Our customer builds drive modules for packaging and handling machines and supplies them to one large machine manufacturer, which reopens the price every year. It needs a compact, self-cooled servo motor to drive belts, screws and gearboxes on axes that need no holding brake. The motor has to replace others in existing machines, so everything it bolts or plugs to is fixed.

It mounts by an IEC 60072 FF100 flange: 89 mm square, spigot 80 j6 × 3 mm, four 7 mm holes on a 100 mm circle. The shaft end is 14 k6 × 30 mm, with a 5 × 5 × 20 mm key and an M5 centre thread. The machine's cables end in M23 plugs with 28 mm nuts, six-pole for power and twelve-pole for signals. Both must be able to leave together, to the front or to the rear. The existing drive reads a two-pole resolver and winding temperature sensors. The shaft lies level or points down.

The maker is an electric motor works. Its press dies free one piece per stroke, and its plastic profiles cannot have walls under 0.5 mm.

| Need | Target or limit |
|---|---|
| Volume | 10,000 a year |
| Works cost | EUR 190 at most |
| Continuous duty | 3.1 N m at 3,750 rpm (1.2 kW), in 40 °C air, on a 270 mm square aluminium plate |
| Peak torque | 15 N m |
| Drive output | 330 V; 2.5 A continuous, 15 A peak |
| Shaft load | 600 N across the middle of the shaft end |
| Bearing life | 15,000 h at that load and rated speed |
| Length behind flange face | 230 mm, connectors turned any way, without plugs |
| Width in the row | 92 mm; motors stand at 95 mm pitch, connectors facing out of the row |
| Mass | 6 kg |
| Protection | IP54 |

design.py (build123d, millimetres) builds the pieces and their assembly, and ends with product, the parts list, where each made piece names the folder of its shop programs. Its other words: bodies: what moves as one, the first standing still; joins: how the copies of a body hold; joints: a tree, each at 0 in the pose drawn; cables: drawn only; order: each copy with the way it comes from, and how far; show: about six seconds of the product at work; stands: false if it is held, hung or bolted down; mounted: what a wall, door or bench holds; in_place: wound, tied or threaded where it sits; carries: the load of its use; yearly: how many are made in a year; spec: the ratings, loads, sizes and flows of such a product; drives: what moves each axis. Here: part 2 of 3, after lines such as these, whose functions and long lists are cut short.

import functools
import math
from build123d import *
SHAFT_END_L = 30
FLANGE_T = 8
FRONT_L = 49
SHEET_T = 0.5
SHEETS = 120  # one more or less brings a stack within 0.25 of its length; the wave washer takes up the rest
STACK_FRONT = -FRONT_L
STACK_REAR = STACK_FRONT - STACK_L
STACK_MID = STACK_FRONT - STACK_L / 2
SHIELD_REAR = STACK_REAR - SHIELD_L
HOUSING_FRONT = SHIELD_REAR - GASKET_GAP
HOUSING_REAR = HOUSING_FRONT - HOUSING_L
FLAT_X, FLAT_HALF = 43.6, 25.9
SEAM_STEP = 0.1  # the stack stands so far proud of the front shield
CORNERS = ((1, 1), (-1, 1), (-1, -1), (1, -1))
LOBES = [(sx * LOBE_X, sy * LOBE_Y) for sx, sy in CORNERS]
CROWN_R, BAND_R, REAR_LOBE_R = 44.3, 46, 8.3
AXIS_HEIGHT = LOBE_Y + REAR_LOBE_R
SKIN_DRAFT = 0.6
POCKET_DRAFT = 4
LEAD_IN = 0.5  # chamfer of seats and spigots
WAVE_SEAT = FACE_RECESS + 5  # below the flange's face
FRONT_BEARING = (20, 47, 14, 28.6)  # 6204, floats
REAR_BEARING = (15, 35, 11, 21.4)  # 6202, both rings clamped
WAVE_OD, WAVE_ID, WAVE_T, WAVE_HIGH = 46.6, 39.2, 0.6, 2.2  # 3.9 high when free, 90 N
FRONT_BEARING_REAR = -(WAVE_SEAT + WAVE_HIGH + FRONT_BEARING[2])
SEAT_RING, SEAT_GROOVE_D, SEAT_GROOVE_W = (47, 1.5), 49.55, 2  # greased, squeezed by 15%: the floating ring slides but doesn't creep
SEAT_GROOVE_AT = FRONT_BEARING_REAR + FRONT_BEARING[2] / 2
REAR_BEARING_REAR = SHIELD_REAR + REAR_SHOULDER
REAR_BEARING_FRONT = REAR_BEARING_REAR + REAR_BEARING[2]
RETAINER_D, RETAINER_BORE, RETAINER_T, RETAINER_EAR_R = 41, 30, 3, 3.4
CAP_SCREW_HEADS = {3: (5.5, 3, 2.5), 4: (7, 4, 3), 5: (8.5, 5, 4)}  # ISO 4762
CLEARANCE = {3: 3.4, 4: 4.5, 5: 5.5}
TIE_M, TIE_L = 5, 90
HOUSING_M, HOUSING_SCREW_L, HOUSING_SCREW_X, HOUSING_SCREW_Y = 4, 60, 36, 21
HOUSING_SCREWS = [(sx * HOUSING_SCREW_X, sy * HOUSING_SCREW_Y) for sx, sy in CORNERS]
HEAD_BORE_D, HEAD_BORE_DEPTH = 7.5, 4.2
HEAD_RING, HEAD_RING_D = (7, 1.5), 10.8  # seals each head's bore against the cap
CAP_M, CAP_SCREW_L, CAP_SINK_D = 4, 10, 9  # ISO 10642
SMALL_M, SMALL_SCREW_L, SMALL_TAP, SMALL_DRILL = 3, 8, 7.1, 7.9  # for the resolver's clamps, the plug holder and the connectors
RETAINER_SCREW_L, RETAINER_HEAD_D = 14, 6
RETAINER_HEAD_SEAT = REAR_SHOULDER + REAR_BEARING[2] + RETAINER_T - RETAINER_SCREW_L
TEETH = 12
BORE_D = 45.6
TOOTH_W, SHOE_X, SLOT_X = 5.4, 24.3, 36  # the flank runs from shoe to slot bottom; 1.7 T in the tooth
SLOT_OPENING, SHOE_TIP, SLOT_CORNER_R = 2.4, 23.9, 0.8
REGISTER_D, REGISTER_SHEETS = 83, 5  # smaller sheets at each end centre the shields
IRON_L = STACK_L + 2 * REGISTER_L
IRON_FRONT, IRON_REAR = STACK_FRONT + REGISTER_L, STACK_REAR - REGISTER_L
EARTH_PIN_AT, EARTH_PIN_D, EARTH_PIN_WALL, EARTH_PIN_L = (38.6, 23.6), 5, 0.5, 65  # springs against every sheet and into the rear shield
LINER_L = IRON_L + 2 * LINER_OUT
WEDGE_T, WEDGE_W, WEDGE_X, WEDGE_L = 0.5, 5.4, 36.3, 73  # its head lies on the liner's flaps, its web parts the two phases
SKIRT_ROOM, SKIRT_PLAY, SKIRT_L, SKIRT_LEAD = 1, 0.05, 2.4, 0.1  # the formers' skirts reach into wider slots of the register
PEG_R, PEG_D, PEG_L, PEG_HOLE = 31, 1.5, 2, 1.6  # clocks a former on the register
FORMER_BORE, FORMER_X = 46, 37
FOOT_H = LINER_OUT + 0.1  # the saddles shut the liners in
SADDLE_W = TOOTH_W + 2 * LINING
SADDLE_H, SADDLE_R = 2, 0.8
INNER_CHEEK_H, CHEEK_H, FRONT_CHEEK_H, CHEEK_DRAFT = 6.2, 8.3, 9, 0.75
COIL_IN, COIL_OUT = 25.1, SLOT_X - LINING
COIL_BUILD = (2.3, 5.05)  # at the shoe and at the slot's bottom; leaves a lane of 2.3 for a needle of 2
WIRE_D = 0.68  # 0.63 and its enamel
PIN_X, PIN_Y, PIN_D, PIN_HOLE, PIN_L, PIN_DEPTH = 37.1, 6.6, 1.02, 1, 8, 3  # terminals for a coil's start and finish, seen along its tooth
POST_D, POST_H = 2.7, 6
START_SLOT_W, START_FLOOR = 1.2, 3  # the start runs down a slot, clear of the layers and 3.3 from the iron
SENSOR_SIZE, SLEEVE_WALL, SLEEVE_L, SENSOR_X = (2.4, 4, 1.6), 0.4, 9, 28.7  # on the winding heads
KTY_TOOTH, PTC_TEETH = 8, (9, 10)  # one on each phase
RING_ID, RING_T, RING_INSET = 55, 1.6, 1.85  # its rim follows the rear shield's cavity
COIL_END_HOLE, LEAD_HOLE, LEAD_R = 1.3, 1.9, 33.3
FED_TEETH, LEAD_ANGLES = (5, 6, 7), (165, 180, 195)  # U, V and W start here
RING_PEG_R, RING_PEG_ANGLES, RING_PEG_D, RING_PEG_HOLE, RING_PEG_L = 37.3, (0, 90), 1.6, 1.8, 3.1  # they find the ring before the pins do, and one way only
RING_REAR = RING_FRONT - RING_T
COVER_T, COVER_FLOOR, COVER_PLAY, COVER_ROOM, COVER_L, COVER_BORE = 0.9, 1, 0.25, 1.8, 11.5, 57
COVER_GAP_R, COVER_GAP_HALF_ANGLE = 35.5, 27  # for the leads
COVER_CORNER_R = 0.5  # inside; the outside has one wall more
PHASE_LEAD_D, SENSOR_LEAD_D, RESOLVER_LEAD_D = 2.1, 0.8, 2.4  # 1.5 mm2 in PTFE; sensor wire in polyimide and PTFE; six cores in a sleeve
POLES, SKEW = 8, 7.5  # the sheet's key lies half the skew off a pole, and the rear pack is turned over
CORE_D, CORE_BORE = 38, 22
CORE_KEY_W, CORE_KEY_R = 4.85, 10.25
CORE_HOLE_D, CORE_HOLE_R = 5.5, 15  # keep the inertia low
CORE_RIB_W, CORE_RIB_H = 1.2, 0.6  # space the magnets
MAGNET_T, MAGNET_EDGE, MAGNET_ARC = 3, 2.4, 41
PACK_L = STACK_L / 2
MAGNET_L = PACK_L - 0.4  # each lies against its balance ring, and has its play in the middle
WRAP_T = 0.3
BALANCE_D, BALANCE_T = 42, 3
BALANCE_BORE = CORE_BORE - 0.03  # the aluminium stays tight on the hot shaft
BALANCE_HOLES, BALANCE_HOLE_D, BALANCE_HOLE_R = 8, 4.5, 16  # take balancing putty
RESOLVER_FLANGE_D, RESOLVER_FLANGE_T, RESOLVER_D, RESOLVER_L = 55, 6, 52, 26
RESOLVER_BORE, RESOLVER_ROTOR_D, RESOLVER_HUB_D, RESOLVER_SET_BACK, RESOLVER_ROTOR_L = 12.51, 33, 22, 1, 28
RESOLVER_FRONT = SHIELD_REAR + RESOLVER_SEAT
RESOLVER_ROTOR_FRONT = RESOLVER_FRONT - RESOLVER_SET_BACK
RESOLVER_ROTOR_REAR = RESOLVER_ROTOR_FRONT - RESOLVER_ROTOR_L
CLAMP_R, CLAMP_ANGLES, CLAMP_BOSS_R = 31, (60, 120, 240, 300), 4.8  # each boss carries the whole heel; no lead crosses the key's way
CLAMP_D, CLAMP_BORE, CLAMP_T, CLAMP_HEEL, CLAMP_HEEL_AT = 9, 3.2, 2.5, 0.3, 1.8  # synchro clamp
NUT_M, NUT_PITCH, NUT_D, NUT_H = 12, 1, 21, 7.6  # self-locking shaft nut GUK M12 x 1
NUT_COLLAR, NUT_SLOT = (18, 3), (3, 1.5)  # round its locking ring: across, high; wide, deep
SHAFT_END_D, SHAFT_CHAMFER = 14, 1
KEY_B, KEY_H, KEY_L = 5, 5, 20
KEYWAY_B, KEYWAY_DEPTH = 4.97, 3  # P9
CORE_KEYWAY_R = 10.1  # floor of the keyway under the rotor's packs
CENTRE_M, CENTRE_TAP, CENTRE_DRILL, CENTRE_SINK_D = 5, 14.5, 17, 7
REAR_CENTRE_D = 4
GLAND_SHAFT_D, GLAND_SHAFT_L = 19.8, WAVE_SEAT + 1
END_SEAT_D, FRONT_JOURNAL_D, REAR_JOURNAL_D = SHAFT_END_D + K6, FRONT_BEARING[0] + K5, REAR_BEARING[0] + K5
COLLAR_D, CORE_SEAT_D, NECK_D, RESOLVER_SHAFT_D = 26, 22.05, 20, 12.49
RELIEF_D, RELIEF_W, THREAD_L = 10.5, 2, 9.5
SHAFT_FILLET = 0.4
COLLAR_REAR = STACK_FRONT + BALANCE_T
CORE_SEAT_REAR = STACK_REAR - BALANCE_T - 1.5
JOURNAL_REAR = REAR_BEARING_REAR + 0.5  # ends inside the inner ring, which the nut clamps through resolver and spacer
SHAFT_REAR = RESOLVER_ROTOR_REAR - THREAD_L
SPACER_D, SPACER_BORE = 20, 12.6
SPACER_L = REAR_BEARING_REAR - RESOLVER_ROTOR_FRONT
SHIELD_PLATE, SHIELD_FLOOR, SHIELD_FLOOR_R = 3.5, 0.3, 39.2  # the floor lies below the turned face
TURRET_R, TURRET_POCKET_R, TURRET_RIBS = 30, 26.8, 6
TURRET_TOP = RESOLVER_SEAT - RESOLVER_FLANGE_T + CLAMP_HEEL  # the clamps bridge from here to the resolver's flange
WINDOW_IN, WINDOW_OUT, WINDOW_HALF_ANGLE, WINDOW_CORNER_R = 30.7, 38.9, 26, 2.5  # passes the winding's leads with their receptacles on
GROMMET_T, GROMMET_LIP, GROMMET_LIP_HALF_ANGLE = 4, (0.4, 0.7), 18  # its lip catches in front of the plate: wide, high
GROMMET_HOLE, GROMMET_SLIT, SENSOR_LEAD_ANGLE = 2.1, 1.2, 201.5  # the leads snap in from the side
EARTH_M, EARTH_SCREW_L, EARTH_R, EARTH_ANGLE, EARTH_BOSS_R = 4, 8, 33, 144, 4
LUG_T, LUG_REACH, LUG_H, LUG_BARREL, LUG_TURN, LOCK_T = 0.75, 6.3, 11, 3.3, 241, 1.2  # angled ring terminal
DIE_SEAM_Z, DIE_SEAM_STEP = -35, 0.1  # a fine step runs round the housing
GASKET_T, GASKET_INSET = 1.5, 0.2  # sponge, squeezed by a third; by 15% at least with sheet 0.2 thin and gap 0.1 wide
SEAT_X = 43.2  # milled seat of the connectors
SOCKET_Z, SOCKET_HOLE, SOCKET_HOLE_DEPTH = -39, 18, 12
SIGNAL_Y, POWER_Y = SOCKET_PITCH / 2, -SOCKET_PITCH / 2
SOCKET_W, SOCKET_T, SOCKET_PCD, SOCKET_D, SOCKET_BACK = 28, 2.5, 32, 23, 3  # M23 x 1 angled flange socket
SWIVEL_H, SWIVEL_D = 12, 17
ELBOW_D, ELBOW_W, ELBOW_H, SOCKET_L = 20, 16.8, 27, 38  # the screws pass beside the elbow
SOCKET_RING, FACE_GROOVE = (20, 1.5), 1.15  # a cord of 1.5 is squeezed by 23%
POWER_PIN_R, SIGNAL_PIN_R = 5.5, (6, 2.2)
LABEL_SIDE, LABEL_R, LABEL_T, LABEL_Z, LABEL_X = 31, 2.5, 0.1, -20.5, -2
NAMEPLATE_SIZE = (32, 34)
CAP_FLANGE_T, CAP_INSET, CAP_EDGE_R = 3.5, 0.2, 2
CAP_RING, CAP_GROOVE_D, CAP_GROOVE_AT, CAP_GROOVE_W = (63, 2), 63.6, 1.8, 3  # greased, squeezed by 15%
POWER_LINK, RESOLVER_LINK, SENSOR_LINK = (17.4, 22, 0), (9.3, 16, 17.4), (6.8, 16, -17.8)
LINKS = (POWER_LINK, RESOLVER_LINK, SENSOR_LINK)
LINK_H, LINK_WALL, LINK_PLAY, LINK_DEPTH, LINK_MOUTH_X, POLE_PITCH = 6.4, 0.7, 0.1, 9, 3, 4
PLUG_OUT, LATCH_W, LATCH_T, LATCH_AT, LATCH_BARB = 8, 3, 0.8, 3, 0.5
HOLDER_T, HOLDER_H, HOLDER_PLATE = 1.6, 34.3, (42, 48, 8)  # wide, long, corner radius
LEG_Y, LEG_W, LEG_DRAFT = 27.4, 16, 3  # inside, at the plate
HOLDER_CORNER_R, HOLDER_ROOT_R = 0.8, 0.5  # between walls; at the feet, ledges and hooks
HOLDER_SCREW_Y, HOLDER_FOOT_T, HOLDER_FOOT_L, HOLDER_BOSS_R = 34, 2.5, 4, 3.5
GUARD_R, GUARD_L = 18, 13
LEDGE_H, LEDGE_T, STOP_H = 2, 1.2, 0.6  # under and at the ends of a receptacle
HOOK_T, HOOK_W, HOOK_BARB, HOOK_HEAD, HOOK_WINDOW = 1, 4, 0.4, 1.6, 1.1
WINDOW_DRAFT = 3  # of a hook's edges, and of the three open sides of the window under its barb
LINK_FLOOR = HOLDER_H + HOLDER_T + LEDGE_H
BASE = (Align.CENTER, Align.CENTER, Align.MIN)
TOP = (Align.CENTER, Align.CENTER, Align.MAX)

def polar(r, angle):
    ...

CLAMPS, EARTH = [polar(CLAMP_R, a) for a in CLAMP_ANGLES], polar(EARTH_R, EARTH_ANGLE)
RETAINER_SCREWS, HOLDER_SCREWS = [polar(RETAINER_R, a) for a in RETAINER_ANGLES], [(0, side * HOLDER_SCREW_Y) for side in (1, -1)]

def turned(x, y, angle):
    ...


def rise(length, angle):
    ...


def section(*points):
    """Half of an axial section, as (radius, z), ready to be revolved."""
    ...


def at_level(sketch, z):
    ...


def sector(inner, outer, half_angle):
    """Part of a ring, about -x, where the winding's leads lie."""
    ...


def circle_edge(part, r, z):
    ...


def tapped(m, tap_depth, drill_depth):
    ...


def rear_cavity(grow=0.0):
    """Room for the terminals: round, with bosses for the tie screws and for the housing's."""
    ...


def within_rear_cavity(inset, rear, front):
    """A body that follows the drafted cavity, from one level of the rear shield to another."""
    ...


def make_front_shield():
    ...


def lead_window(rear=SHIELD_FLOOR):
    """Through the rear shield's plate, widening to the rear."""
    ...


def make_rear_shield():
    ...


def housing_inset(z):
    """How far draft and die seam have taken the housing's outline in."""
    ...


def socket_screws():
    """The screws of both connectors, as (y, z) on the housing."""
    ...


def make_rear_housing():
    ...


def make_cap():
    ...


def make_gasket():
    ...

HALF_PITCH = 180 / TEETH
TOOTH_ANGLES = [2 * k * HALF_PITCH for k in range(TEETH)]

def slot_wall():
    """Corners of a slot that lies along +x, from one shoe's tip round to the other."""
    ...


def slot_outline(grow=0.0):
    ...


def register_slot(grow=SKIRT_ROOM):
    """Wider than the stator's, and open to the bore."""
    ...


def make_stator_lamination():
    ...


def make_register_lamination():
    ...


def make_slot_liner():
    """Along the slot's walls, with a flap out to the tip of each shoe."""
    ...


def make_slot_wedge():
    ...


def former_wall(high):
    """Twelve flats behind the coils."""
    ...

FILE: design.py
@functools.cache
def former_spider():
    """What both formers share: on each tooth a saddle and an inner cheek, and in each slot a skirt."""
    with BuildPart() as opening:
        loft([at_level(slot_outline(SKIRT_LEAD), -SKIRT_L), at_level(slot_outline(), FOOT_H)], ruled=True)
    tip, root = (Vector(p).rotate(Axis.Z, HALF_PITCH) for p in slot_wall()[:2])
    edge = root + (tip - root) * ((SADDLE_W / 2 - root.Y) / (tip.Y - root.Y))
    half = [turned(BORE_D / 2 - 1, -SLOT_OPENING / 2, HALF_PITCH), (tip.X, tip.Y), (edge.X, edge.Y), (COIL_IN, edge.Y)]
    with BuildPart() as tooth:
        with Locations((COIL_IN - 0.5, 0, FOOT_H)):
            Box(COIL_OUT - COIL_IN + 1, SADDLE_W, SADDLE_H - FOOT_H, align=(Align.MIN, Align.CENTER, Align.MIN))
        fillet(tooth.edges().filter_by(Axis.X).group_by(Axis.Z)[-1], SADDLE_R)
        with BuildSketch(Plane.XY.offset(FOOT_H)):
            Polygon(*reversed(half), *[(x, -y) for x, y in half], align=None)
            Circle(FORMER_BORE / 2, mode=Mode.SUBTRACT)
        extrude(amount=INNER_CHEEK_H - FOOT_H, dir=(0, 0, 1), taper=CHEEK_DRAFT)
    with BuildPart() as spider:
        with BuildSketch():
            RegularPolygon(FORMER_X, TEETH, major_radius=False, rotation=HALF_PITCH)
        extrude(amount=FOOT_H)
        with BuildSketch():
            with PolarLocations(0, TEETH, HALF_PITCH):
                add(register_slot(SKIRT_ROOM - SKIRT_PLAY))
        extrude(amount=-SKIRT_L)
        with Locations((0, 0, FOOT_H)):
            Cone(FORMER_BORE / 2 + rise(SKIRT_L + FOOT_H, CHEEK_DRAFT), FORMER_BORE / 2, SKIRT_L + FOOT_H, align=TOP, mode=Mode.SUBTRACT)
        with PolarLocations(0, TEETH, HALF_PITCH):
            add(opening.part, mode=Mode.SUBTRACT)
        with PolarLocations(0, TEETH):
            add(tooth.part)
        with Locations((PEG_R, 0)):
            Cone(PEG_D / 2 - 0.1, PEG_D / 2, PEG_L, align=TOP)
    return spider.part


def make_coil_former():
    """Stands on the front of the iron; its closed wall keeps the winding heads from the shield."""
    with BuildPart() as former:
        add(former_spider())
        add(former_wall(FRONT_CHEEK_H))
    return former.part


def coil_end(tooth, side):
    """The terminal of a coil's start (-1) or finish (1)."""
    return turned(PIN_X, side * PIN_Y, TOOTH_ANGLES[tooth % TEETH])


TERMINALS = [coil_end(k, side) for k in range(TEETH) for side in (-1, 1)]
RING_PEGS, LEAD_PADS = [polar(RING_PEG_R, a) for a in RING_PEG_ANGLES], [polar(LEAD_R, a) for a in LEAD_ANGLES]


def make_terminal_former():
    """Stands on the rear of the iron, turned over about x: posts for the pins, slots for the starts, and tongues that carry the connection ring."""
    with BuildPart() as former:
        add(former_spider())
        add(former_wall(CHEEK_H))
        # Lower between the tongues, where the needle wraps the pins
        with BuildSketch(Plane.XY.offset(POST_H)):
            with PolarLocations(FORMER_X, TEETH, HALF_PITCH):
                Rectangle(3 * POST_D, 2 * rise(FORMER_X, HALF_PITCH) - SADDLE_W)
        extrude(amount=CHEEK_H - POST_H, taper=-CHEEK_DRAFT, mode=Mode.SUBTRACT)
        with BuildSketch(Plane.XY.offset(START_FLOOR)):
            with PolarLocations(FORMER_X, TEETH), Locations((0, (SADDLE_W + START_SLOT_W) / 2)):
                Rectangle(2 * POST_D, START_SLOT_W)
        extrude(amount=CHEEK_H - START_FLOOR, taper=-CHEEK_DRAFT, mode=Mode.SUBTRACT)
        for high, places in ((POST_H, TERMINALS), (CHEEK_H, [(x, -y) for x, y in RING_PEGS])):
            with Locations((0, 0, FOOT_H)), Locations(*places):
                Cone(POST_D / 2, POST_D / 2 - rise(high - FOOT_H, 0.5), high - FOOT_H, align=BASE)
        with Locations(*[(x, -y, CHEEK_H) for x, y in RING_PEGS]):
            Cone(RING_PEG_D / 2, RING_PEG_D / 2 - 0.25, RING_PEG_L, align=BASE)
        with Locations((0, 0, POST_H)), Locations(*TERMINALS):
            Cylinder(PIN_HOLE / 2, PIN_DEPTH, align=TOP, mode=Mode.SUBTRACT)
    return former.part


def make_coil(wraps=2):
    """Round the tooth that lies along +x. At the rear its start leaves under the layers and its finish over them, each to a wrap on its pin."""
    length, start_y = IRON_L + 2 * SADDLE_H, -(SADDLE_W + START_SLOT_W) / 2
    low, high, wrap_x = (-IRON_L / 2 - START_FLOOR - WIRE_D, -IRON_L / 2 - POST_H - WIRE_D, PIN_X - (PIN_D + WIRE_D) / 2)
    start = [(COIL_OUT - 1, start_y, low), (wrap_x + 0.2, start_y, low), (wrap_x + 0.2, start_y, high), (wrap_x + 0.2, WIRE_D - PIN_Y, high)]
    finish = [(COIL_OUT - 1.5, -start_y, high + 0.2), (wrap_x + 0.1, PIN_Y - WIRE_D / 2, high)]
    with BuildPart() as coil:
        for x, build in zip((COIL_IN, COIL_OUT), COIL_BUILD):
            with BuildSketch(Plane.YZ.offset(x)):
                RectangleRounded(SADDLE_W + 2 * build, length + 2 * build, SADDLE_R + build)
        loft(ruled=True)
        with BuildSketch(Plane.YZ):
            RectangleRounded(SADDLE_W, length, SADDLE_R)
        extrude(amount=SLOT_X, mode=Mode.SUBTRACT)
        for corners in (start, finish):
            for a, b in zip(corners, corners[1:]):
                way = Vector(b) - Vector(a)
                with Locations(Plane((Vector(a) + Vector(b)) / 2, z_dir=way)):
                    Cylinder(WIRE_D / 2 - 0.01 * corners.index(a), way.length + WIRE_D / 2)
        with Locations(*[(PIN_X, side * PIN_Y, -IRON_L / 2 - POST_H - 0.1) for side in (-1, 1)]):
            Cylinder(PIN_D / 2 + WIRE_D, wraps * WIRE_D, align=TOP)
            Cylinder(PIN_D / 2 + 0.02, wraps * WIRE_D, align=TOP, mode=Mode.SUBTRACT)
    return coil.part


def make_connection_ring():
    with BuildPart() as ring:
        with BuildSketch():
            add(rear_cavity(-RING_INSET))
            Circle(RING_ID / 2, mode=Mode.SUBTRACT)
            for d, places in ((COIL_END_HOLE, TERMINALS), (LEAD_HOLE, LEAD_PADS), (RING_PEG_HOLE, RING_PEGS)):
                with Locations(*places):
                    Circle(d / 2, mode=Mode.SUBTRACT)
        extrude(amount=RING_T)
    return ring.part


COVER_REAR = RING_REAR - SHIELD_REAR - COVER_ROOM - COVER_FLOOR


def cover_room():
    """Inside the ring cover's wall, above its floor."""
    with BuildPart() as room:
        add(within_rear_cavity(COVER_PLAY + COVER_T, COVER_REAR + COVER_FLOOR, COVER_REAR + COVER_L))
        fillet(room.faces().sort_by(Axis.Z)[0].edges(), COVER_CORNER_R)
    return room.part


def make_ring_cover():
    """Solid insulation between the terminals and the rear shield, in that shield's coordinates; its inner rim lies on the connection ring."""
    floor, r = COVER_REAR + COVER_FLOOR, COVER_BORE / 2
    with BuildPart() as cover:
        add(within_rear_cavity(COVER_PLAY, COVER_REAR, COVER_REAR + COVER_L))
        fillet(cover.faces().sort_by(Axis.Z)[0].edges(), COVER_CORNER_R + COVER_T)
        add(cover_room(), mode=Mode.SUBTRACT)
        with Locations((0, 0, COVER_REAR)):
            Cylinder(r + COVER_T, COVER_FLOOR + COVER_ROOM, align=BASE)
            Cylinder(r, COVER_FLOOR + COVER_ROOM, align=BASE, mode=Mode.SUBTRACT)
        fillet(circle_edge(cover, r + COVER_T, floor), COVER_CORNER_R)
        fillet(circle_edge(cover, r, COVER_REAR), COVER_CORNER_R + COVER_T)
        extrude(at_level(sector(r - 1, COVER_GAP_R, COVER_GAP_HALF_ANGLE), COVER_REAR), amount=COVER_FLOOR + COVER_ROOM, dir=(0, 0, 1), mode=Mode.SUBTRACT)
    return cover.part


def make_temperature_sensor():
    with BuildPart() as bead:
        with Locations((0, 0, SLEEVE_WALL)):
            Box(*SENSOR_SIZE, align=BASE)
        fillet(bead.edges().filter_by(Axis.Y), 0.5)
    return bead.part


def make_sensor_sleeve():
    """Shrunk over a sensor and the roots of its leads; it lies on z = 0, along y."""
    wide, _, high = SENSOR_SIZE
    with BuildPart() as sleeve:
        with BuildSketch(Plane.XZ):
            with Locations((0, high / 2 + SLEEVE_WALL)):
                RectangleRounded(wide + 2 * SLEEVE_WALL, high + 2 * SLEEVE_WALL, 0.5 + SLEEVE_WALL)
                RectangleRounded(wide, high, 0.5, mode=Mode.SUBTRACT)
        extrude(amount=SLEEVE_L / 2, both=True)
    return sleeve.part


def make_lead_grommet():
    """In the rear shield's coordinates."""
    rear, (lip_w, lip_h) = SHIELD_PLATE - GROMMET_T, GROMMET_LIP
    waist = WINDOW_OUT - rise(SHIELD_PLATE - SHIELD_FLOOR, POCKET_DRAFT)
    with BuildPart() as grommet:
        add(lead_window(rear))
        extrude(at_level(sector(waist - 2, waist + lip_w, GROMMET_LIP_HALF_ANGLE), SHIELD_PLATE), amount=lip_h, dir=(0, 0, 1))
        with BuildSketch(Plane.XY.offset(rear)):
            for angle in (*LEAD_ANGLES, SENSOR_LEAD_ANGLE):
                with PolarLocations(LEAD_R, 1, angle):
                    Circle(GROMMET_HOLE / 2)
                    Rectangle(LEAD_R - TURRET_R, GROMMET_SLIT, align=(Align.MAX, Align.CENTER))
        extrude(amount=GROMMET_T, mode=Mode.SUBTRACT)
    return grommet.part


# ---------------------------------------------------------------- rotor


def shaft_steps():
    """From the tip: diameter, and the station where it ends."""
    return [(END_SEAT_D, 0), (GLAND_SHAFT_D, -GLAND_SHAFT_L), (FRONT_JOURNAL_D, FRONT_BEARING_REAR), (COLLAR_D, COLLAR_REAR), (CORE_SEAT_D, CORE_SEAT_REAR),
            (NECK_D, REAR_BEARING_FRONT), (REAR_JOURNAL_D, JOURNAL_REAR), (RESOLVER_SHAFT_D, RESOLVER_ROTOR_REAR + RELIEF_W), (NUT_M, SHAFT_REAR)]


def centre_depth(d):
    """Of a 60 degree centre hole."""
    return d / 2 / rise(1, 30)


def make_shaft():
    starts = [SHAFT_END_L] + [z for _, z in shaft_steps()]
    outside = [point for (d, end), start in zip(shaft_steps(), starts) for point in ((d / 2, start), (d / 2, end))]
    with BuildPart() as shaft:
        with BuildSketch(Plane.XZ) as half:
            with BuildLine():
                Polyline((0, SHAFT_END_L), *outside, (0, SHAFT_REAR), close=True)
            make_face()

            def corners(*places):
                return [half.vertices().sort_by_distance((d / 2, z, 0))[0] for d, z in places]

            chamfer(corners((SHAFT_END_D, SHAFT_END_L), (NUT_M, SHAFT_REAR)), SHAFT_CHAMFER)
            chamfer(corners((GLAND_SHAFT_D, 0), (COLLAR_D, FRONT_BEARING_REAR), (COLLAR_D, COLLAR_REAR), (CORE_SEAT_D, CORE_SEAT_REAR), (NECK_D, REAR_BEARING_FRONT)), LEAD_IN)
            chamfer(corners((REAR_JOURNAL_D, JOURNAL_REAR)), 0.3)
            fillet(corners((SHAFT_END_D, 0), (FRONT_JOURNAL_D, FRONT_BEARING_REAR), (REAR_JOURNAL_D, REAR_BEARING_FRONT)), SHAFT_FILLET)
            with Locations((RELIEF_D / 2, RESOLVER_ROTOR_REAR)):
                Rectangle(3, RELIEF_W, align=(Align.MIN, Align.MIN), mode=Mode.SUBTRACT)
        revolve(axis=Axis.Z)
        with Locations((0, 0, SHAFT_END_L)):
            add(tapped(CENTRE_M, CENTRE_TAP, CENTRE_DRILL), mode=Mode.SUBTRACT)
            Cone(0, CENTRE_SINK_D / 2, centre_depth(CENTRE_SINK_D), align=TOP, mode=Mode.SUBTRACT)
        with Locations((0, 0, SHAFT_REAR)):
            Cone(REAR_CENTRE_D / 2, 0, centre_depth(REAR_CENTRE_D), align=BASE, mode=Mode.SUBTRACT)
        with BuildSketch(Plane.YZ.offset(SHAFT_END_D / 2 - KEYWAY_DEPTH)):
            with Locations((0, SHAFT_END_L / 2)):
                SlotOverall(KEY_L, KEYWAY_B, rotation=90)
        extrude(amount=KEY_H, mode=Mode.SUBTRACT)
        with BuildSketch(Plane.YZ.offset(CORE_KEYWAY_R)):
            with Locations((0, (STACK_FRONT + CORE_SEAT_REAR) / 2)):
                SlotCenterToCenter(STACK_FRONT - CORE_SEAT_REAR, KEYWAY_B, rotation=90)
        extrude(amount=KEY_H, mode=Mode.SUBTRACT)
    return shaft.part


def rotor_outline():
    with BuildSketch() as outline:
        Circle(CORE_D / 2)
        with PolarLocations(CORE_D / 2, POLES, 180 / POLES + SKEW / 2):
            RectangleRounded(2 * CORE_RIB_H, CORE_RIB_W, 0.25)
    return outline.sketch


def rotor_bore():
    with BuildSketch() as bore:
        Circle(CORE_BORE / 2)
        with Locations((CORE_KEY_R, 0)):
            RectangleRounded(CORE_KEY_W, CORE_KEY_W, 0.25, align=(Align.MIN, Align.CENTER), mode=Mode.SUBTRACT)
    return bore.sketch


def make_rotor_lamination():
    with BuildPart() as lamination:
        with BuildSketch():
            add(rotor_outline())
            add(rotor_bore(), mode=Mode.SUBTRACT)
            with PolarLocations(CORE_HOLE_R, POLES, SKEW / 2):
                Circle(CORE_HOLE_D / 2, mode=Mode.SUBTRACT)
        extrude(amount=SHEET_T)
    return lamination.part


def magnet_outline():
    """Slightly crowned; with the skew of the two rows, the voltage is nearly sinusoidal."""
    r, half = CORE_D / 2, MAGNET_ARC / 2
    with BuildSketch() as outline:
        with BuildLine():
            seat = ThreePointArc(polar(r, -half), (r, 0), polar(r, half))
            crown = ThreePointArc(polar(r + MAGNET_EDGE, -half), (r + MAGNET_T, 0), polar(r + MAGNET_EDGE, half))
            Line(seat @ 0, crown @ 0)
            Line(seat @ 1, crown @ 1)
        make_face()
    return outline.sketch


def make_magnet():
    with BuildPart() as magnet:
        extrude(magnet_outline(), amount=MAGNET_L, dir=(0, 0, 1))
    return magnet.part


def make_rotor_wrap():
    """Glass tape over the crowns; its epoxy fills the valleys between them."""
    with BuildPart() as wrap:
        for row in (0, 1):
            with BuildSketch(Plane.XY.offset(row * PACK_L)):
                Circle(CORE_D / 2 + MAGNET_T + WRAP_T)
                Circle(CORE_D / 2 + MAGNET_EDGE + 0.2, mode=Mode.SUBTRACT)
                with PolarLocations(0, POLES, (row - 0.5) * SKEW):
                    add(magnet_outline(), mode=Mode.SUBTRACT)
            extrude(amount=PACK_L)
    return wrap.part


def make_balance_ring():
    with BuildPart() as ring:
        with BuildSketch():
            Circle(BALANCE_D / 2)
            Circle(BALANCE_BORE / 2, mode=Mode.SUBTRACT)
            with PolarLocations(BALANCE_HOLE_R, BALANCE_HOLES, 180 / BALANCE_HOLES):
                Circle(BALANCE_HOLE_D / 2, mode=Mode.SUBTRACT)
        extrude(amount=BALANCE_T)
    return ring.part


def make_ring(outside, bore, length):
    with BuildPart() as ring:
        Cylinder(outside / 2, length, align=BASE)
        Cylinder(bore / 2, length, align=BASE, mode=Mode.SUBTRACT)
    return ring.part


def make_resolver_spacer():
    return make_ring(SPACER_D, SPACER_BORE, SPACER_L)


# ---------------------------------------------------------------- bearing retainer and plug holder


def retainer_outline():
    with BuildSketch() as outline:
        Circle(RETAINER_D / 2)
        with Locations(*RETAINER_SCREWS):
            Circle(RETAINER_EAR_R)
        fillet([v for v in outline.vertices() if abs(math.hypot(v.X, v.Y) - RETAINER_D / 2) < 0.01 and abs(v.Y) > 0.1], 2)
    return outline.sketch


def make_bearing_retainer():
    with BuildPart() as retainer:
        with BuildSketch():
            add(retainer_outline())
            Circle(RETAINER_BORE / 2, mode=Mode.SUBTRACT)
            with Locations(*RETAINER_SCREWS):
                Circle(SMALL_M / 2, mode=Mode.SUBTRACT)
        extrude(amount=RETAINER_T)
    return retainer.part


def under_bridge(length):
    """The room between the holder's legs."""
    with BuildPart() as room:
        with BuildSketch(Plane.YZ) as arch:
            Trapezoid(2 * (LEG_Y + rise(HOLDER_H, LEG_DRAFT)), HOLDER_H, 90 - LEG_DRAFT, align=(Align.CENTER, Align.MIN))
            fillet(arch.vertices().group_by(Axis.Y)[-1], HOLDER_CORNER_R)
        extrude(amount=length / 2, both=True)
    return room.part


def hook_places():
    """On the plate's top, at both sides of each receptacle; +y points to the receptacle."""
    return [Location((LINK_MOUTH_X - length / 2, -y - side * (width / 2 + LINK_PLAY), HOLDER_H + HOLDER_T), 0 if side > 0 else 180)
            for width, length, y in LINKS for side in (1, -1)]


def hook_window():
    """From under the plate and the guard's root up to a hook's barb."""
    barb = LEDGE_H + LINK_H + LINK_PLAY
    with BuildPart() as window:
        for z in (-HOLDER_T - HOLDER_CORNER_R, barb):
            stem, spread = rise(barb - z, CHEEK_DRAFT), rise(barb - z, WINDOW_DRAFT)
            with BuildSketch(Plane.XY.offset(z)):
                with Locations((0, -stem)):
                    Rectangle(HOOK_W + 2 * spread, stem + HOOK_WINDOW + spread, align=(Align.CENTER, Align.MIN))
        loft(ruled=True)
    return window.part

def holder_feet():
    """Both feet in one, with a round root at the outside of each leg."""
    leg = LEG_Y + HOLDER_T + rise(HOLDER_H, LEG_DRAFT)
    with BuildPart() as feet:
        with BuildSketch(Plane.YZ) as side:
            Rectangle(4 * HOLDER_SCREW_Y, HOLDER_FOOT_T, align=(Align.CENTER, Align.MIN))
            Trapezoid(2 * leg, 2 * HOLDER_FOOT_T, 90 - LEG_DRAFT, align=(Align.CENTER, Align.MIN))
            fillet([v for v in side.vertices().group_by(Axis.Y)[1] if abs(v.X) < HOLDER_SCREW_Y], HOLDER_ROOT_R)
        extrude(amount=LEG_W, both=True)
        with BuildSketch():
            RectangleRounded(LEG_W - 2, 2 * (HOLDER_SCREW_Y + HOLDER_FOOT_L), HOLDER_FOOT_L)
            with Locations(*HOLDER_SCREWS):
                Circle(CLEARANCE[SMALL_M] / 2, mode=Mode.SUBTRACT)
        extrude(amount=2 * HOLDER_FOOT_T, mode=Mode.INTERSECT)
    return feet.part


def make_plug_holder():
    """Its feet stand on z = 0, and its z points to the rear."""
    top, barb = HOLDER_H + HOLDER_T, LEDGE_H + LINK_H + LINK_PLAY
    with BuildPart() as hook:
        for z in (0, barb + HOOK_HEAD):
            stem = rise(barb - z, CHEEK_DRAFT)
            with BuildSketch(Plane.XY.offset(z)):
                with Locations((0, -HOOK_T - stem)):
                    Rectangle(HOOK_W + 2 * rise(barb - z, WINDOW_DRAFT), HOOK_T + LINK_PLAY + HOOK_BARB + 2 * stem, align=(Align.CENTER, Align.MIN))
        loft(ruled=True)
        with BuildSketch(Plane.YZ):
            Polygon((LINK_PLAY + HOOK_BARB, barb), (HOOK_WINDOW, barb), (HOOK_WINDOW, barb + HOOK_HEAD), (-0.2, barb + HOOK_HEAD), (LINK_PLAY + HOOK_BARB, barb + 0.4), align=None)
        extrude(amount=HOOK_W, both=True, mode=Mode.SUBTRACT)
    with BuildPart() as holder:
        with BuildSketch(Plane.XY.offset(top)):
            Rectangle(LEG_W, 2 * (LEG_Y + HOLDER_T) - 2 * rise(HOLDER_T, LEG_DRAFT))
        extrude(amount=-top, taper=-LEG_DRAFT)
        fillet(holder.edges().filter_by(Axis.X).group_by(Axis.Z)[-1], HOLDER_CORNER_R + HOLDER_T)
        add(holder_feet())
        add(under_bridge(2 * LEG_W), mode=Mode.SUBTRACT)
        with BuildSketch(Plane.XY.offset(HOLDER_H)):
            RectangleRounded(*HOLDER_PLATE)
        extrude(amount=HOLDER_T)
        lean = rise(GUARD_L, CHEEK_DRAFT)
        revolve(section((GUARD_R, HOLDER_H), (GUARD_R + lean, HOLDER_H - GUARD_L), (GUARD_R + HOLDER_T - lean, HOLDER_H - GUARD_L), (GUARD_R + HOLDER_T, HOLDER_H)), Axis.Z)
        fillet([circle_edge(holder, r, HOLDER_H) for r in (GUARD_R, GUARD_R + HOLDER_T)], HOLDER_CORNER_R)
        # A ledge and a stop at each end of each receptacle
        for width, length, y in LINKS:
            with Locations((LINK_MOUTH_X - length / 2, -y, top)), PolarLocations(length / 2 + LINK_PLAY, 2):
                Box(LEDGE_T, width - 2, LEDGE_H, align=(Align.MAX, Align.CENTER, Align.MIN))
                Box(LEDGE_T, width - 2, LEDGE_H + STOP_H, align=(Align.MIN, Align.CENTER, Align.MIN))
        with Locations(*hook_places()):
            add(hook.part)
        fillet([e for wire in holder.faces().filter_by(Plane.XY).sort_by_distance((0, 0, top))[0].inner_wires() for e in wire.edges()], HOLDER_ROOT_R)
        with Locations(*hook_places()):
            add(hook_window(), mode=Mode.SUBTRACT)
    return holder.part


# ---------------------------------------------------------------- bought pieces


def ball_row(bearing, play=0.0):
    """The room that the balls sweep; it runs in the inner ring's race."""
    bore, outside, width, _ = bearing
    with BuildPart() as row:
        with Locations((0, 0, width / 2)):
            Torus((bore + outside) / 4, 0.14 * (outside - bore) + play)
    return row.part


def make_inner_ring(bearing):
    bore, _, width, ring_d = bearing
    with BuildPart() as ring:
        add(make_ring(ring_d, bore, width))
        chamfer(ring.edges().filter_by(GeomType.CIRCLE).group_by(SortBy.RADIUS)[0], 0.6)
        add(ball_row(bearing, 0.05), mode=Mode.SUBTRACT)
    return ring.part


def make_outer_ring(bearing):
    """With the balls, the cage and both seals."""
    bore, outside, width, ring_d = bearing
    seal_r = (outside - (ring_d - bore)) / 2
    with BuildPart() as ring:
        add(make_ring(outside, ring_d + 0.6, width))
        chamfer(ring.edges().filter_by(GeomType.CIRCLE).group_by(SortBy.RADIUS)[-1], 0.6)
        with Locations((0, 0, 0), (0, 0, width)):
            Cylinder(seal_r, 0.8, mode=Mode.SUBTRACT)
        add(ball_row(bearing))
    return ring.part


def make_wave_washer():
    def waves(radius):
        half = (WAVE_HIGH - WAVE_T) / 2
        return Edge.make_spline([(*polar(radius, a), half + half * math.cos(math.radians(3 * a))) for a in range(0, 360, 10)], periodic=True)

    with BuildPart() as washer:
        extrude(Face.make_surface_from_curves(waves(WAVE_ID / 2), waves(WAVE_OD / 2)), amount=WAVE_T, dir=(0, 0, 1))
    return washer.part


def make_earth_pin(slit=0.6):
    """Drawn as it sits in its holes; its leading end lies at -z."""
    r = EARTH_PIN_D / 2
    with BuildPart() as pin:
        revolve(section((r - EARTH_PIN_WALL, 0), (r, 0), (r, 1 - EARTH_PIN_L), (r - 0.3, -EARTH_PIN_L), (r - EARTH_PIN_WALL, -EARTH_PIN_L)), Axis.Z)
        Box(EARTH_PIN_D, slit, EARTH_PIN_L, align=(Align.MAX, Align.CENTER, Align.MAX), mode=Mode.SUBTRACT)
    return pin.part


def make_terminal_pin():
    with BuildPart() as pin:
        Cylinder(PIN_D / 2, PIN_L, align=BASE)
        chamfer(pin.edges().filter_by(GeomType.CIRCLE), PIN_D / 4)
    return pin.part


def make_key():
    with BuildPart() as key:
        with BuildSketch():
            SlotOverall(KEY_L, KEY_B)
        extrude(amount=KEY_H)
        chamfer(key.edges().filter_by(Plane.XY), 0.3)
    return key.part


def make_resolver_stator():
    """Its flange lies on z = 0, its body runs to -z."""
    with BuildPart() as stator:
        Cylinder(RESOLVER_FLANGE_D / 2, RESOLVER_FLANGE_T, align=TOP)
        Cylinder(RESOLVER_D / 2, RESOLVER_L, align=TOP)
        chamfer([stator.edges().sort_by(Axis.Z)[k] for k in (0, -1)], LEAD_IN)
        Cylinder(RESOLVER_ROTOR_D / 2 + 0.3, RESOLVER_L, align=TOP, mode=Mode.SUBTRACT)
    return stator.part


def make_resolver_rotor():
    with BuildPart() as rotor:
        Cylinder(RESOLVER_HUB_D / 2, RESOLVER_ROTOR_L, align=TOP)
        Cylinder(RESOLVER_ROTOR_D / 2, RESOLVER_L - RESOLVER_SET_BACK, align=TOP)
        Cylinder(RESOLVER_BORE / 2, RESOLVER_ROTOR_L, align=TOP, mode=Mode.SUBTRACT)
        chamfer(rotor.edges().filter_by(GeomType.CIRCLE).group_by(SortBy.RADIUS)[0], LEAD_IN)
    return rotor.part


def make_synchro_clamp():
    """Its heel, on the +x side, stands on the turret; its toe presses the resolver's flange."""
    with BuildPart() as clamp:
        add(make_ring(CLAMP_D, CLAMP_BORE, CLAMP_T))
        with BuildSketch():
            Circle(CLAMP_D / 2)
            with Locations((CLAMP_HEEL_AT, 0)):
                Rectangle(CLAMP_D, CLAMP_D, align=(Align.MIN, Align.CENTER), mode=Mode.INTERSECT)
        extrude(amount=-CLAMP_HEEL)
    return clamp.part


def make_nut():
    (collar_d, collar_h), (slot_w, slot_depth) = NUT_COLLAR, NUT_SLOT
    with BuildPart() as nut:
        with BuildSketch():
            Circle(NUT_D / 2)
            with PolarLocations(NUT_D / 2, 4):
                Rectangle(2 * slot_depth, slot_w, mode=Mode.SUBTRACT)
        extrude(amount=NUT_H - collar_h)
        with Locations((0, 0, NUT_H)):
            Cone(collar_d / 2 - 0.1, collar_d / 2 - 1, collar_h, align=TOP)
        Cylinder(NUT_M / 2, NUT_H, align=BASE, mode=Mode.SUBTRACT)
    return nut.part


def make_cap_screw(m, length):
    head_d, head_h, key = CAP_SCREW_HEADS[m]
    with BuildPart() as screw:
        Cylinder(head_d / 2, head_h, align=BASE)
        Cylinder(m / 2, length, align=TOP)
        chamfer([screw.edges().sort_by(Axis.Z)[k] for k in (0, -1)], m / 10)
        with BuildSketch(Plane.XY.offset(head_h)):
            RegularPolygon(key / 2, 6, major_radius=False)
        extrude(amount=-0.55 * head_h, mode=Mode.SUBTRACT)
    return screw.part


def make_countersunk_screw():
    r, head_r = CAP_M / 2, 1.12 * CAP_M
    with BuildPart() as screw:
        revolve(section((0, 0), (head_r, 0), (r, r - head_r), (r, 0.4 - CAP_SCREW_L), (r - 0.4, -CAP_SCREW_L), (0, -CAP_SCREW_L)), Axis.Z)
        with BuildSketch():
            RegularPolygon(1.25, 6, major_radius=False)
        extrude(amount=-1.8, mode=Mode.SUBTRACT)
    return screw.part


def make_o_ring(bore, cord):
    with BuildPart() as ring:
        Torus((bore + cord) / 2, cord / 2)
    return ring.part


def make_earth_lug(ring_d=8, hole=4.3, barrel_l=6):
    """Its barrel stands up, on the +x side."""
    neck_w, neck_l = 0.7 * LUG_BARREL, LUG_REACH + LUG_BARREL / 2 - 0.2
    with BuildPart() as lug:
        with BuildSketch():
            Circle(ring_d / 2)
            Rectangle(neck_l, neck_w, align=(Align.MIN, Align.CENTER))
            Circle(hole / 2, mode=Mode.SUBTRACT)
        extrude(amount=LUG_T)
        with Locations((neck_l, 0)):
            Box(LUG_T, neck_w, LUG_H - barrel_l + 1, align=(Align.MAX, Align.CENTER, Align.MIN))
        with Locations((LUG_REACH, 0, LUG_H)):
            Cylinder(LUG_BARREL / 2, barrel_l, align=TOP)
            Cylinder(PHASE_LEAD_D / 2, barrel_l, align=TOP, mode=Mode.SUBTRACT)
    return lug.part


def make_lock_washer(outside=7, bore=4.1):
    with BuildPart() as washer:
        add(make_ring(outside, bore, LOCK_T))
        with Locations(Location((outside / 2, 0, LOCK_T / 2), (30, 0, 0))):
            Box(outside / 2, 0.25, 4 * LOCK_T, mode=Mode.SUBTRACT)
    return washer.part


POWER_PINS = [polar(POWER_PIN_R, 30 + 60 * k) for k in range(6)]
SIGNAL_PINS = [polar(SIGNAL_PIN_R[0], 90 + 40 * k) for k in range(9)] + [polar(SIGNAL_PIN_R[1], 90 + 120 * k) for k in range(3)]


def make_socket():
    """Flange of an angled M23 socket, with a groove for its O-ring and the seat in which its head swivels."""
    ring_r, cord = SOCKET_RING[0] / 2, SOCKET_RING[1]
    with BuildPart() as socket:
        with BuildSketch():
            RectangleRounded(SOCKET_W, SOCKET_W, 2.7)
            with PolarLocations(SOCKET_PCD / 2, 4, 45):
                Circle(SMALL_M / 2 + 0.1, mode=Mode.SUBTRACT)
        extrude(amount=SOCKET_T)
        revolve(section((0, -SOCKET_BACK), (SOCKET_HOLE / 2 - 0.6, -SOCKET_BACK), (SOCKET_HOLE / 2 - 0.1, LEAD_IN - SOCKET_BACK), (SOCKET_HOLE / 2 - 0.1, SOCKET_T),
                        (SOCKET_D / 2, SOCKET_T), (SOCKET_D / 2, SWIVEL_H - 1), (SOCKET_D / 2 - 1, SWIVEL_H), (SWIVEL_D / 2, SWIVEL_H),
                        (SWIVEL_D / 2, 2 * SOCKET_T), (0, 2 * SOCKET_T)), Axis.Z)
        revolve(section((ring_r, 0), (ring_r + 1.4 * cord, 0), (ring_r + 1.4 * cord, FACE_GROOVE), (ring_r, FACE_GROOVE)), Axis.Z, mode=Mode.SUBTRACT)
    return socket.part


def make_socket_head(pins, pin_d, mouth_d=19.6, mouth_l=14, barrel_l=22):
    """Elbow and M23 x 1 barrel along +y, with male contacts and a key."""
    r, start = SOCKET_D / 2, SOCKET_L - barrel_l
    barrel = Plane((0, 0, ELBOW_H), x_dir=(-1, 0, 0), z_dir=(0, 1, 0))
    with BuildPart() as head:
        with BuildSketch(Plane.YZ):
            with Locations((0, ELBOW_H)):
                Circle(ELBOW_D / 2)
                Rectangle(start, ELBOW_D, align=(Align.MIN, Align.CENTER))
                Rectangle(ELBOW_D, ELBOW_H - SWIVEL_H, align=(Align.CENTER, Align.MAX))
        extrude(amount=ELBOW_W / 2, both=True)
        fillet([e for e in head.edges().filter_by(Plane.YZ) if SWIVEL_H < e.center().Z and e.center().Y < start - 1 and abs(e.center().X) > 1], ELBOW_D / 4)
        with Locations((0, 0, SWIVEL_H)):
            Cylinder(SWIVEL_D / 2 - 0.05, SWIVEL_H - 2 * SOCKET_T - 0.5, align=TOP)
        with BuildPart(mode=Mode.PRIVATE) as mouth:
            revolve(section((0, start), (r - 0.8, start), (r, start + 0.8), (r, start + 5), (r - 0.8, start + 5), (r - 0.8, start + 7), (r, start + 7.8),
                            (r, SOCKET_L - 3.8), (r - 0.8, SOCKET_L - 3), (r - 0.8, SOCKET_L), (mouth_d / 2 + 0.4, SOCKET_L), (mouth_d / 2, SOCKET_L - 0.8),
                            (mouth_d / 2, SOCKET_L - mouth_l), (0, SOCKET_L - mouth_l)), Axis.Z)
            with Locations((0, 0, SOCKET_L - mouth_l)):
                with Locations(*pins):
                    Cylinder(pin_d / 2, 9, align=BASE)
                with Locations((0, mouth_d / 2)):
                    Box(1.8, 2, mouth_l - 2, align=BASE)
        add(barrel.location * mouth.part)
    return head.part


def make_receptacle(link):
    """Lies on z = 0, its mouth at x = 0; a key in one corner, and a window for the plug's latch."""
    width, length, _ = link
    with BuildPart() as receptacle:
        Box(length, width, LINK_H, align=(Align.MAX, Align.CENTER, Align.MIN))
        extrude(link_section(width, LINK_WALL), amount=-LINK_DEPTH, mode=Mode.SUBTRACT)
        with Locations((-LATCH_AT, 0, LINK_H)):
            Box(2, LATCH_W + 2 * LINK_PLAY, 2 * LINK_WALL, align=(Align.MAX, Align.CENTER, Align.MAX), mode=Mode.SUBTRACT)
    return receptacle.part


def link_section(width, inset):
    with BuildSketch(Plane.YZ) as keyed:
        with Locations((0, LINK_H / 2)):
            Rectangle(width - 2 * inset, LINK_H - 2 * inset)
        chamfer(keyed.vertices().group_by(Axis.Y)[-1].sort_by(Axis.X)[-1], 1.2)
    return keyed.sketch


def make_plug(link):
    """In its receptacle's coordinates."""
    arm, barb = LINK_H + LINK_PLAY, -LATCH_AT - LINK_PLAY
    with BuildPart() as plug:
        extrude(link_section(link[0], LINK_WALL + LINK_PLAY).moved(Location((-LINK_DEPTH, 0, 0))), amount=LINK_DEPTH + PLUG_OUT)
        chamfer(plug.faces().sort_by(Axis.X)[0].edges(), LEAD_IN)
        with BuildSketch(Plane.XZ):
            Polygon((PLUG_OUT, LINK_H / 2), (PLUG_OUT, arm + LATCH_T), (barb - 1.8, arm + LATCH_T), (barb - 1.8, arm), (barb - 0.4, LINK_H - LATCH_BARB),
                    (barb, LINK_H - LATCH_BARB), (barb, arm), (PLUG_OUT - 2, arm), (PLUG_OUT - 2, LINK_H / 2), align=None)
        extrude(amount=LATCH_W / 2 - LINK_PLAY, both=True)
    return plug.part


def make_warning_label():
    """Hot-surface triangle, bent to the housing's upper crown; in the housing's coordinates."""
    r0, r1 = (CROWN_R - housing_inset(z) for z in (0, DIE_SEAM_Z))
    with BuildPart() as label:
        with BuildSketch(Plane.XZ) as triangle:
            with Locations((LABEL_X, LABEL_Z)):
                RegularPolygon(LABEL_SIDE / math.sqrt(3), 3)
            fillet(triangle.vertices(), LABEL_R)
        extrude(amount=-2 * CROWN_R)
        revolve(section((r0, 0), (r0 + LABEL_T, 0), (r1 + LABEL_T, DIE_SEAM_Z), (r1, DIE_SEAM_Z)), Axis.Z, mode=Mode.INTERSECT)
    return label.part


def make_nameplate():
    with BuildPart() as plate:
        with BuildSketch():
            RectangleRounded(*NAMEPLATE_SIZE, 2)
        extrude(amount=LABEL_T)
    return plate.part


# ---------------------------------------------------------------- assembly

MOTOR = Plane((0, 0, AXIS_HEIGHT), x_dir=(0, 1, 0), z_dir=(1, 0, 0))
SOCKET_STATION = HOUSING_FRONT + SOCKET_Z
TURRET_STATION = SHIELD_REAR + TURRET_TOP
MAGNET_ROWS = ((STACK_FRONT - MAGNET_L, SKEW / 2), (STACK_REAR, -SKEW / 2))


def on_axis(z, angle=0.0, x=0.0, y=0.0):
    return MOTOR.location * Location((x, y, z), angle)


def rearward(z, angle=0.0, x=0.0, y=0.0):
    """The piece's z points to the rear."""
    return on_axis(z, angle, x, y) * Rot(180, 0, 0)


def on_side(x, y, z):
    """The piece's z points to the connectors' side, and its y to the front."""
    return MOTOR.location * Plane.YZ.offset(x).location * Location((y, z))


def on_head(tooth):
    """On the sloping back of a coil's rear head, in the motor's coordinates."""
    slope = (COIL_BUILD[1] - COIL_BUILD[0]) / (COIL_OUT - COIL_IN)
    high = SADDLE_H + COIL_BUILD[0] + slope * (SENSOR_X - COIL_IN)
    return Rot(0, 0, TOOTH_ANGLES[tooth]) * Location((SENSOR_X, 0, IRON_REAR - high)) * Rot(180, 0, 0) * Rot(0, -math.degrees(math.atan(slope)), 0)


def in_holder(link):
    return rearward(TURRET_STATION - LINK_FLOOR, 0, LINK_MOUTH_X, link[2])


if __name__ == "__main__":
    stator_sheet_piece, register, rotor_sheet = make_stator_lamination(), make_register_lamination(), make_rotor_lamination()
    liner, wedge, coil, terminal, magnet = make_slot_liner(), make_slot_wedge(), make_coil(), make_terminal_pin(), make_magnet()
    sensor, sleeve, balance_ring, socket, socket_ring = make_temperature_sensor(), make_sensor_sleeve(), make_balance_ring(), make_socket(), make_o_ring(*SOCKET_RING)
    tie_screw, housing_screw, cap_screw = make_cap_screw(TIE_M, TIE_L), make_cap_screw(HOUSING_M, HOUSING_SCREW_L), make_countersunk_screw()
    small_screw, retainer_screw = make_cap_screw(SMALL_M, SMALL_SCREW_L), make_cap_screw(SMALL_M, RETAINER_SCREW_L)
    clamp, head_ring = make_synchro_clamp(), make_o_ring(*HEAD_RING)
    clamp_station = RESOLVER_FRONT - RESOLVER_FLANGE_T
    register_stations = [front - (k + 1) * SHEET_T for front in (IRON_FRONT, STACK_REAR) for k in range(REGISTER_SHEETS)]
    front_pack = [on_axis(STACK_FRONT - (k + 1) * SHEET_T) for k in range(SHEETS // 2)]
    rear_pack = [rearward(STACK_MID - k * SHEET_T) for k in range(SHEETS // 2)]
    plate_z = -(FRONT_L + FLANGE_T) / 2
    plate_x = FLAT_X + rise(FRONT_L + plate_z, SKIN_DRAFT) - SEAM_STEP
    assembly = Compound(children=[
        on_axis(0) * make_front_shield(),  # Front shield-1
        *[on_axis(STACK_FRONT - (k + 1) * SHEET_T) * stator_sheet_piece for k in range(SHEETS)],  # Stator lamination
        *[on_axis(z) * register for z in register_stations],  # Register lamination
        on_axis(STACK_FRONT, 0, *EARTH_PIN_AT) * make_earth_pin(),  # Earth pin-1
        on_axis(IRON_FRONT) * make_coil_former(),  # Coil former-1
        *[on_axis(STACK_MID - LINER_L / 2, a + HALF_PITCH) * liner for a in TOOTH_ANGLES],  # Slot liner
        rearward(IRON_REAR) * make_terminal_former(),  # Terminal former-1
        *[rearward(IRON_REAR - POST_H + PIN_DEPTH, 0, x, y) * terminal for x, y in TERMINALS],  # Terminal pin
        *[on_axis(STACK_MID, a) * coil for a in TOOTH_ANGLES],  # Coil
        *[on_axis(STACK_MID - WEDGE_L / 2, a + HALF_PITCH) * wedge for a in TOOTH_ANGLES],  # Slot wedge
        MOTOR.location * on_head(KTY_TOOTH) * sensor,  # Temperature sensor-1
        *[MOTOR.location * on_head(tooth) * sensor for tooth in PTC_TEETH],  # PTC bead
        *[MOTOR.location * on_head(tooth) * sleeve for tooth in (KTY_TOOTH, *PTC_TEETH)],  # Sensor sleeve
        on_axis(RING_REAR) * make_connection_ring(),  # Connection ring-1
        on_axis(SHIELD_REAR) * make_ring_cover(),  # Ring cover-1
        on_axis(0) * make_shaft(),  # Shaft-1
        on_side(SHAFT_END_D / 2 - KEYWAY_DEPTH, 0, SHAFT_END_L / 2) * Rot(0, 0, 90) * make_key(),  # Key-1
        *[on_axis(z) * balance_ring for z in (STACK_FRONT, STACK_REAR - BALANCE_T)],  # Balance ring
        *[where * rotor_sheet for where in front_pack + rear_pack],  # Rotor lamination
        *[on_axis(z, skew + k * 360 / POLES) * magnet for z, skew in MAGNET_ROWS for k in range(POLES)],  # Magnet
        on_axis(STACK_REAR) * make_rotor_wrap(),  # Rotor wrap-1
        on_axis(-WAVE_SEAT - WAVE_HIGH) * make_wave_washer(),  # Wave washer-1
        on_axis(SEAT_GROOVE_AT) * make_o_ring(*SEAT_RING),  # Bearing O-ring-1
        on_axis(FRONT_BEARING_REAR) * make_inner_ring(FRONT_BEARING),  # Front bearing inner ring-1
        on_axis(FRONT_BEARING_REAR) * make_outer_ring(FRONT_BEARING),  # Front bearing outer ring-1
        on_axis(SHIELD_REAR) * make_rear_shield(),  # Rear shield-1
        on_axis(REAR_BEARING_REAR) * make_inner_ring(REAR_BEARING),  # Rear bearing inner ring-1
        on_axis(REAR_BEARING_REAR) * make_outer_ring(REAR_BEARING),  # Rear bearing outer ring-1
        on_axis(REAR_BEARING_FRONT) * make_bearing_retainer(),  # Bearing retainer-1
        *[rearward(SHIELD_REAR + RETAINER_HEAD_SEAT, 0, x, y) * retainer_screw for x, y in RETAINER_SCREWS],  # Retainer screw
        *[rearward(SHIELD_REAR, 0, x, y) * tie_screw for x, y in LOBES],  # Tie screw
        on_axis(SHIELD_REAR) * make_lead_grommet(),  # Lead grommet-1
        on_axis(RESOLVER_ROTOR_FRONT) * make_resolver_spacer(),  # Resolver spacer-1
        on_axis(RESOLVER_ROTOR_FRONT) * make_resolver_rotor(),  # Resolver rotor-1
        on_axis(RESOLVER_FRONT) * make_resolver_stator(),  # Resolver stator-1
        rearward(RESOLVER_ROTOR_REAR) * make_nut(),  # Resolver nut-1
        *[rearward(clamp_station, a, *polar(CLAMP_R, a)) * clamp for a in CLAMP_ANGLES],  # Synchro clamp
        *[rearward(clamp_station - CLAMP_T, 0, x, y) * small_screw for x, y in CLAMPS],  # Clamp screw
        rearward(TURRET_STATION, LUG_TURN, *EARTH) * make_earth_lug(),  # Earth lug-1
        rearward(TURRET_STATION - LUG_T, 0, *EARTH) * make_lock_washer(),  # Lock washer-1
        rearward(TURRET_STATION - LUG_T - LOCK_T, 0, *EARTH) * make_cap_screw(EARTH_M, EARTH_SCREW_L),  # Earth screw-1
        rearward(TURRET_STATION) * make_plug_holder(),  # Plug holder-1
        *[rearward(TURRET_STATION - HOLDER_FOOT_T, 0, x, y) * small_screw for x, y in HOLDER_SCREWS],  # Holder screw
        in_holder(POWER_LINK) * make_receptacle(POWER_LINK),  # Winding receptacle-1
        in_holder(RESOLVER_LINK) * make_receptacle(RESOLVER_LINK),  # Resolver receptacle-1
        in_holder(SENSOR_LINK) * make_receptacle(SENSOR_LINK),  # Sensor receptacle-1
        in_holder(POWER_LINK) * make_plug(POWER_LINK),  # Winding plug-1
        in_holder(RESOLVER_LINK) * make_plug(RESOLVER_LINK),  # Resolver plug-1
        in_holder(SENSOR_LINK) * make_plug(SENSOR_LINK),  # Sensor plug-1
        on_axis(SHIELD_REAR - GASKET_T) * make_gasket(),  # Gasket-1
        on_axis(HOUSING_FRONT) * make_rear_housing(),  # Rear housing-1
        *[rearward(HOUSING_REAR + HEAD_BORE_DEPTH, 0, x, y) * housing_screw for x, y in HOUSING_SCREWS],  # Housing screw
        *[on_axis(HOUSING_REAR + FACE_GROOVE - HEAD_RING[1] / 2, 0, x, y) * head_ring for x, y in HOUSING_SCREWS],  # Screw O-ring
        *[on_side(SEAT_X + FACE_GROOVE - SOCKET_RING[1] / 2, y, SOCKET_STATION) * socket_ring for y in (POWER_Y, SIGNAL_Y)],  # Connector O-ring
        on_side(SEAT_X, POWER_Y, SOCKET_STATION) * socket,  # Power connector-1
        on_side(SEAT_X, POWER_Y, SOCKET_STATION) * make_socket_head(POWER_PINS, 2),  # Power connector head-1
        on_side(SEAT_X, SIGNAL_Y, SOCKET_STATION) * socket,  # Signal connector-1
        on_side(SEAT_X, SIGNAL_Y, SOCKET_STATION) * make_socket_head(SIGNAL_PINS, 1),  # Signal connector head-1
        *[on_side(SEAT_X + SOCKET_T, y, HOUSING_FRONT + z) * small_screw for y, z in socket_screws()],  # Connector screw
        on_axis(HOUSING_REAR) * make_cap(),  # Cap-1
        on_axis(HOUSING_REAR + CAP_GROOVE_AT + CAP_GROOVE_W / 2) * make_o_ring(*CAP_RING),  # Cap O-ring-1
        *[rearward(HOUSING_REAR - CAP_FLANGE_T + 0.02, 0, x, y) * cap_screw for x, y in LOBES],  # Cap screw
        on_axis(HOUSING_FRONT) * make_warning_label(),  # Warning label-1
        on_side(plate_x, 0, plate_z) * Rot(SKIN_DRAFT, 0, 0) * make_nameplate(),  # Nameplate-1
    ])


# ---------------------------------------------------------------- wiring

LEAD_BEND = 3.1  # diameters
LINK_STATION = TURRET_STATION - LINK_FLOOR - LINK_H / 2
PLUG_BACK_X, SOCKET_BACK_X = LINK_MOUTH_X + PLUG_OUT, SEAT_X - SOCKET_BACK
BEHIND_TURRET, BEHIND_RESOLVER = TURRET_STATION - 4, RESOLVER_FRONT - RESOLVER_L - 6
POWER_RUN_X, SIGNAL_RUN_X, SENSOR_RUN_X = 28.5, 23.8, 22.2  # where the leads pass the holder's plate
SENSOR_LANE = (26.3, IRON_REAR - 5.8)  # inside the sleeves, over the winding heads: radius, station
POWER_POLES = [(1.5 - k) * POLE_PITCH for k in range(4)]  # earth, U, V, W
NECK_RUN = 8  # the leads run straight for so long before a socket
POWER_IN_NECK = [(4, 2), (4, -2), (0, 2), (0, -2)]  # from the neck's middle: toward the other socket, and to the front
RESOLVER_IN_NECK, SENSOR_IN_NECK = (0, 1), (4, 1)
QUAD = [(sx * SENSOR_LEAD_D / 2, sy * SENSOR_LEAD_D / 2) for sx, sy in CORNERS]  # four sensor wires side by side


def place(x, y, z):
    return tuple(MOTOR.from_local_coords((x, y, z)))


def cable(d, finish, *corners):
    """Straight from corner to corner of the motor's coordinates, with an arc at each."""
    corners = [Vector(corner) for corner in corners]
    ways = [(b - a).normalized() for a, b in zip(corners, corners[1:])]
    points = [(corners[0], ways[0])]
    for corner, before, after in zip(corners[1:], ways, ways[1:]):
        turn, radius = before.get_angle(after), LEAD_BEND * d
        reach, bulge = rise(radius, turn / 2), radius / polar(1, turn / 2)[0] - radius
        middle = [(corner + (after - before).normalized() * bulge, (before + after).normalized())] if turn > 45 else []
        points += [(corner - before * reach, before), *middle, (corner + after * reach, after)]
    points.append((corners[-1], ways[-1]))
    return {"d": d, "finish": finish, "through": [["stator", place(*point), (way.Z, way.X, way.Y)] for point, way in points]}


def to_receptacle(link, run_x, y, z=0.0, start=BEHIND_RESOLVER):
    """Past the holder's plate, and into the back of a receptacle."""
    return [(-run_x, link[2] + y, start), (-run_x, link[2] + y, LINK_STATION + z), (LINK_MOUTH_X - link[1], link[2] + y, LINK_STATION + z)]


def phase_lead(phase, finish):
    pad = LEAD_PADS[phase]
    return cable(PHASE_LEAD_D, finish, (*pad, RING_REAR), (*pad, BEHIND_TURRET), *to_receptacle(POWER_LINK, POWER_RUN_X, POWER_POLES[phase + 1]))
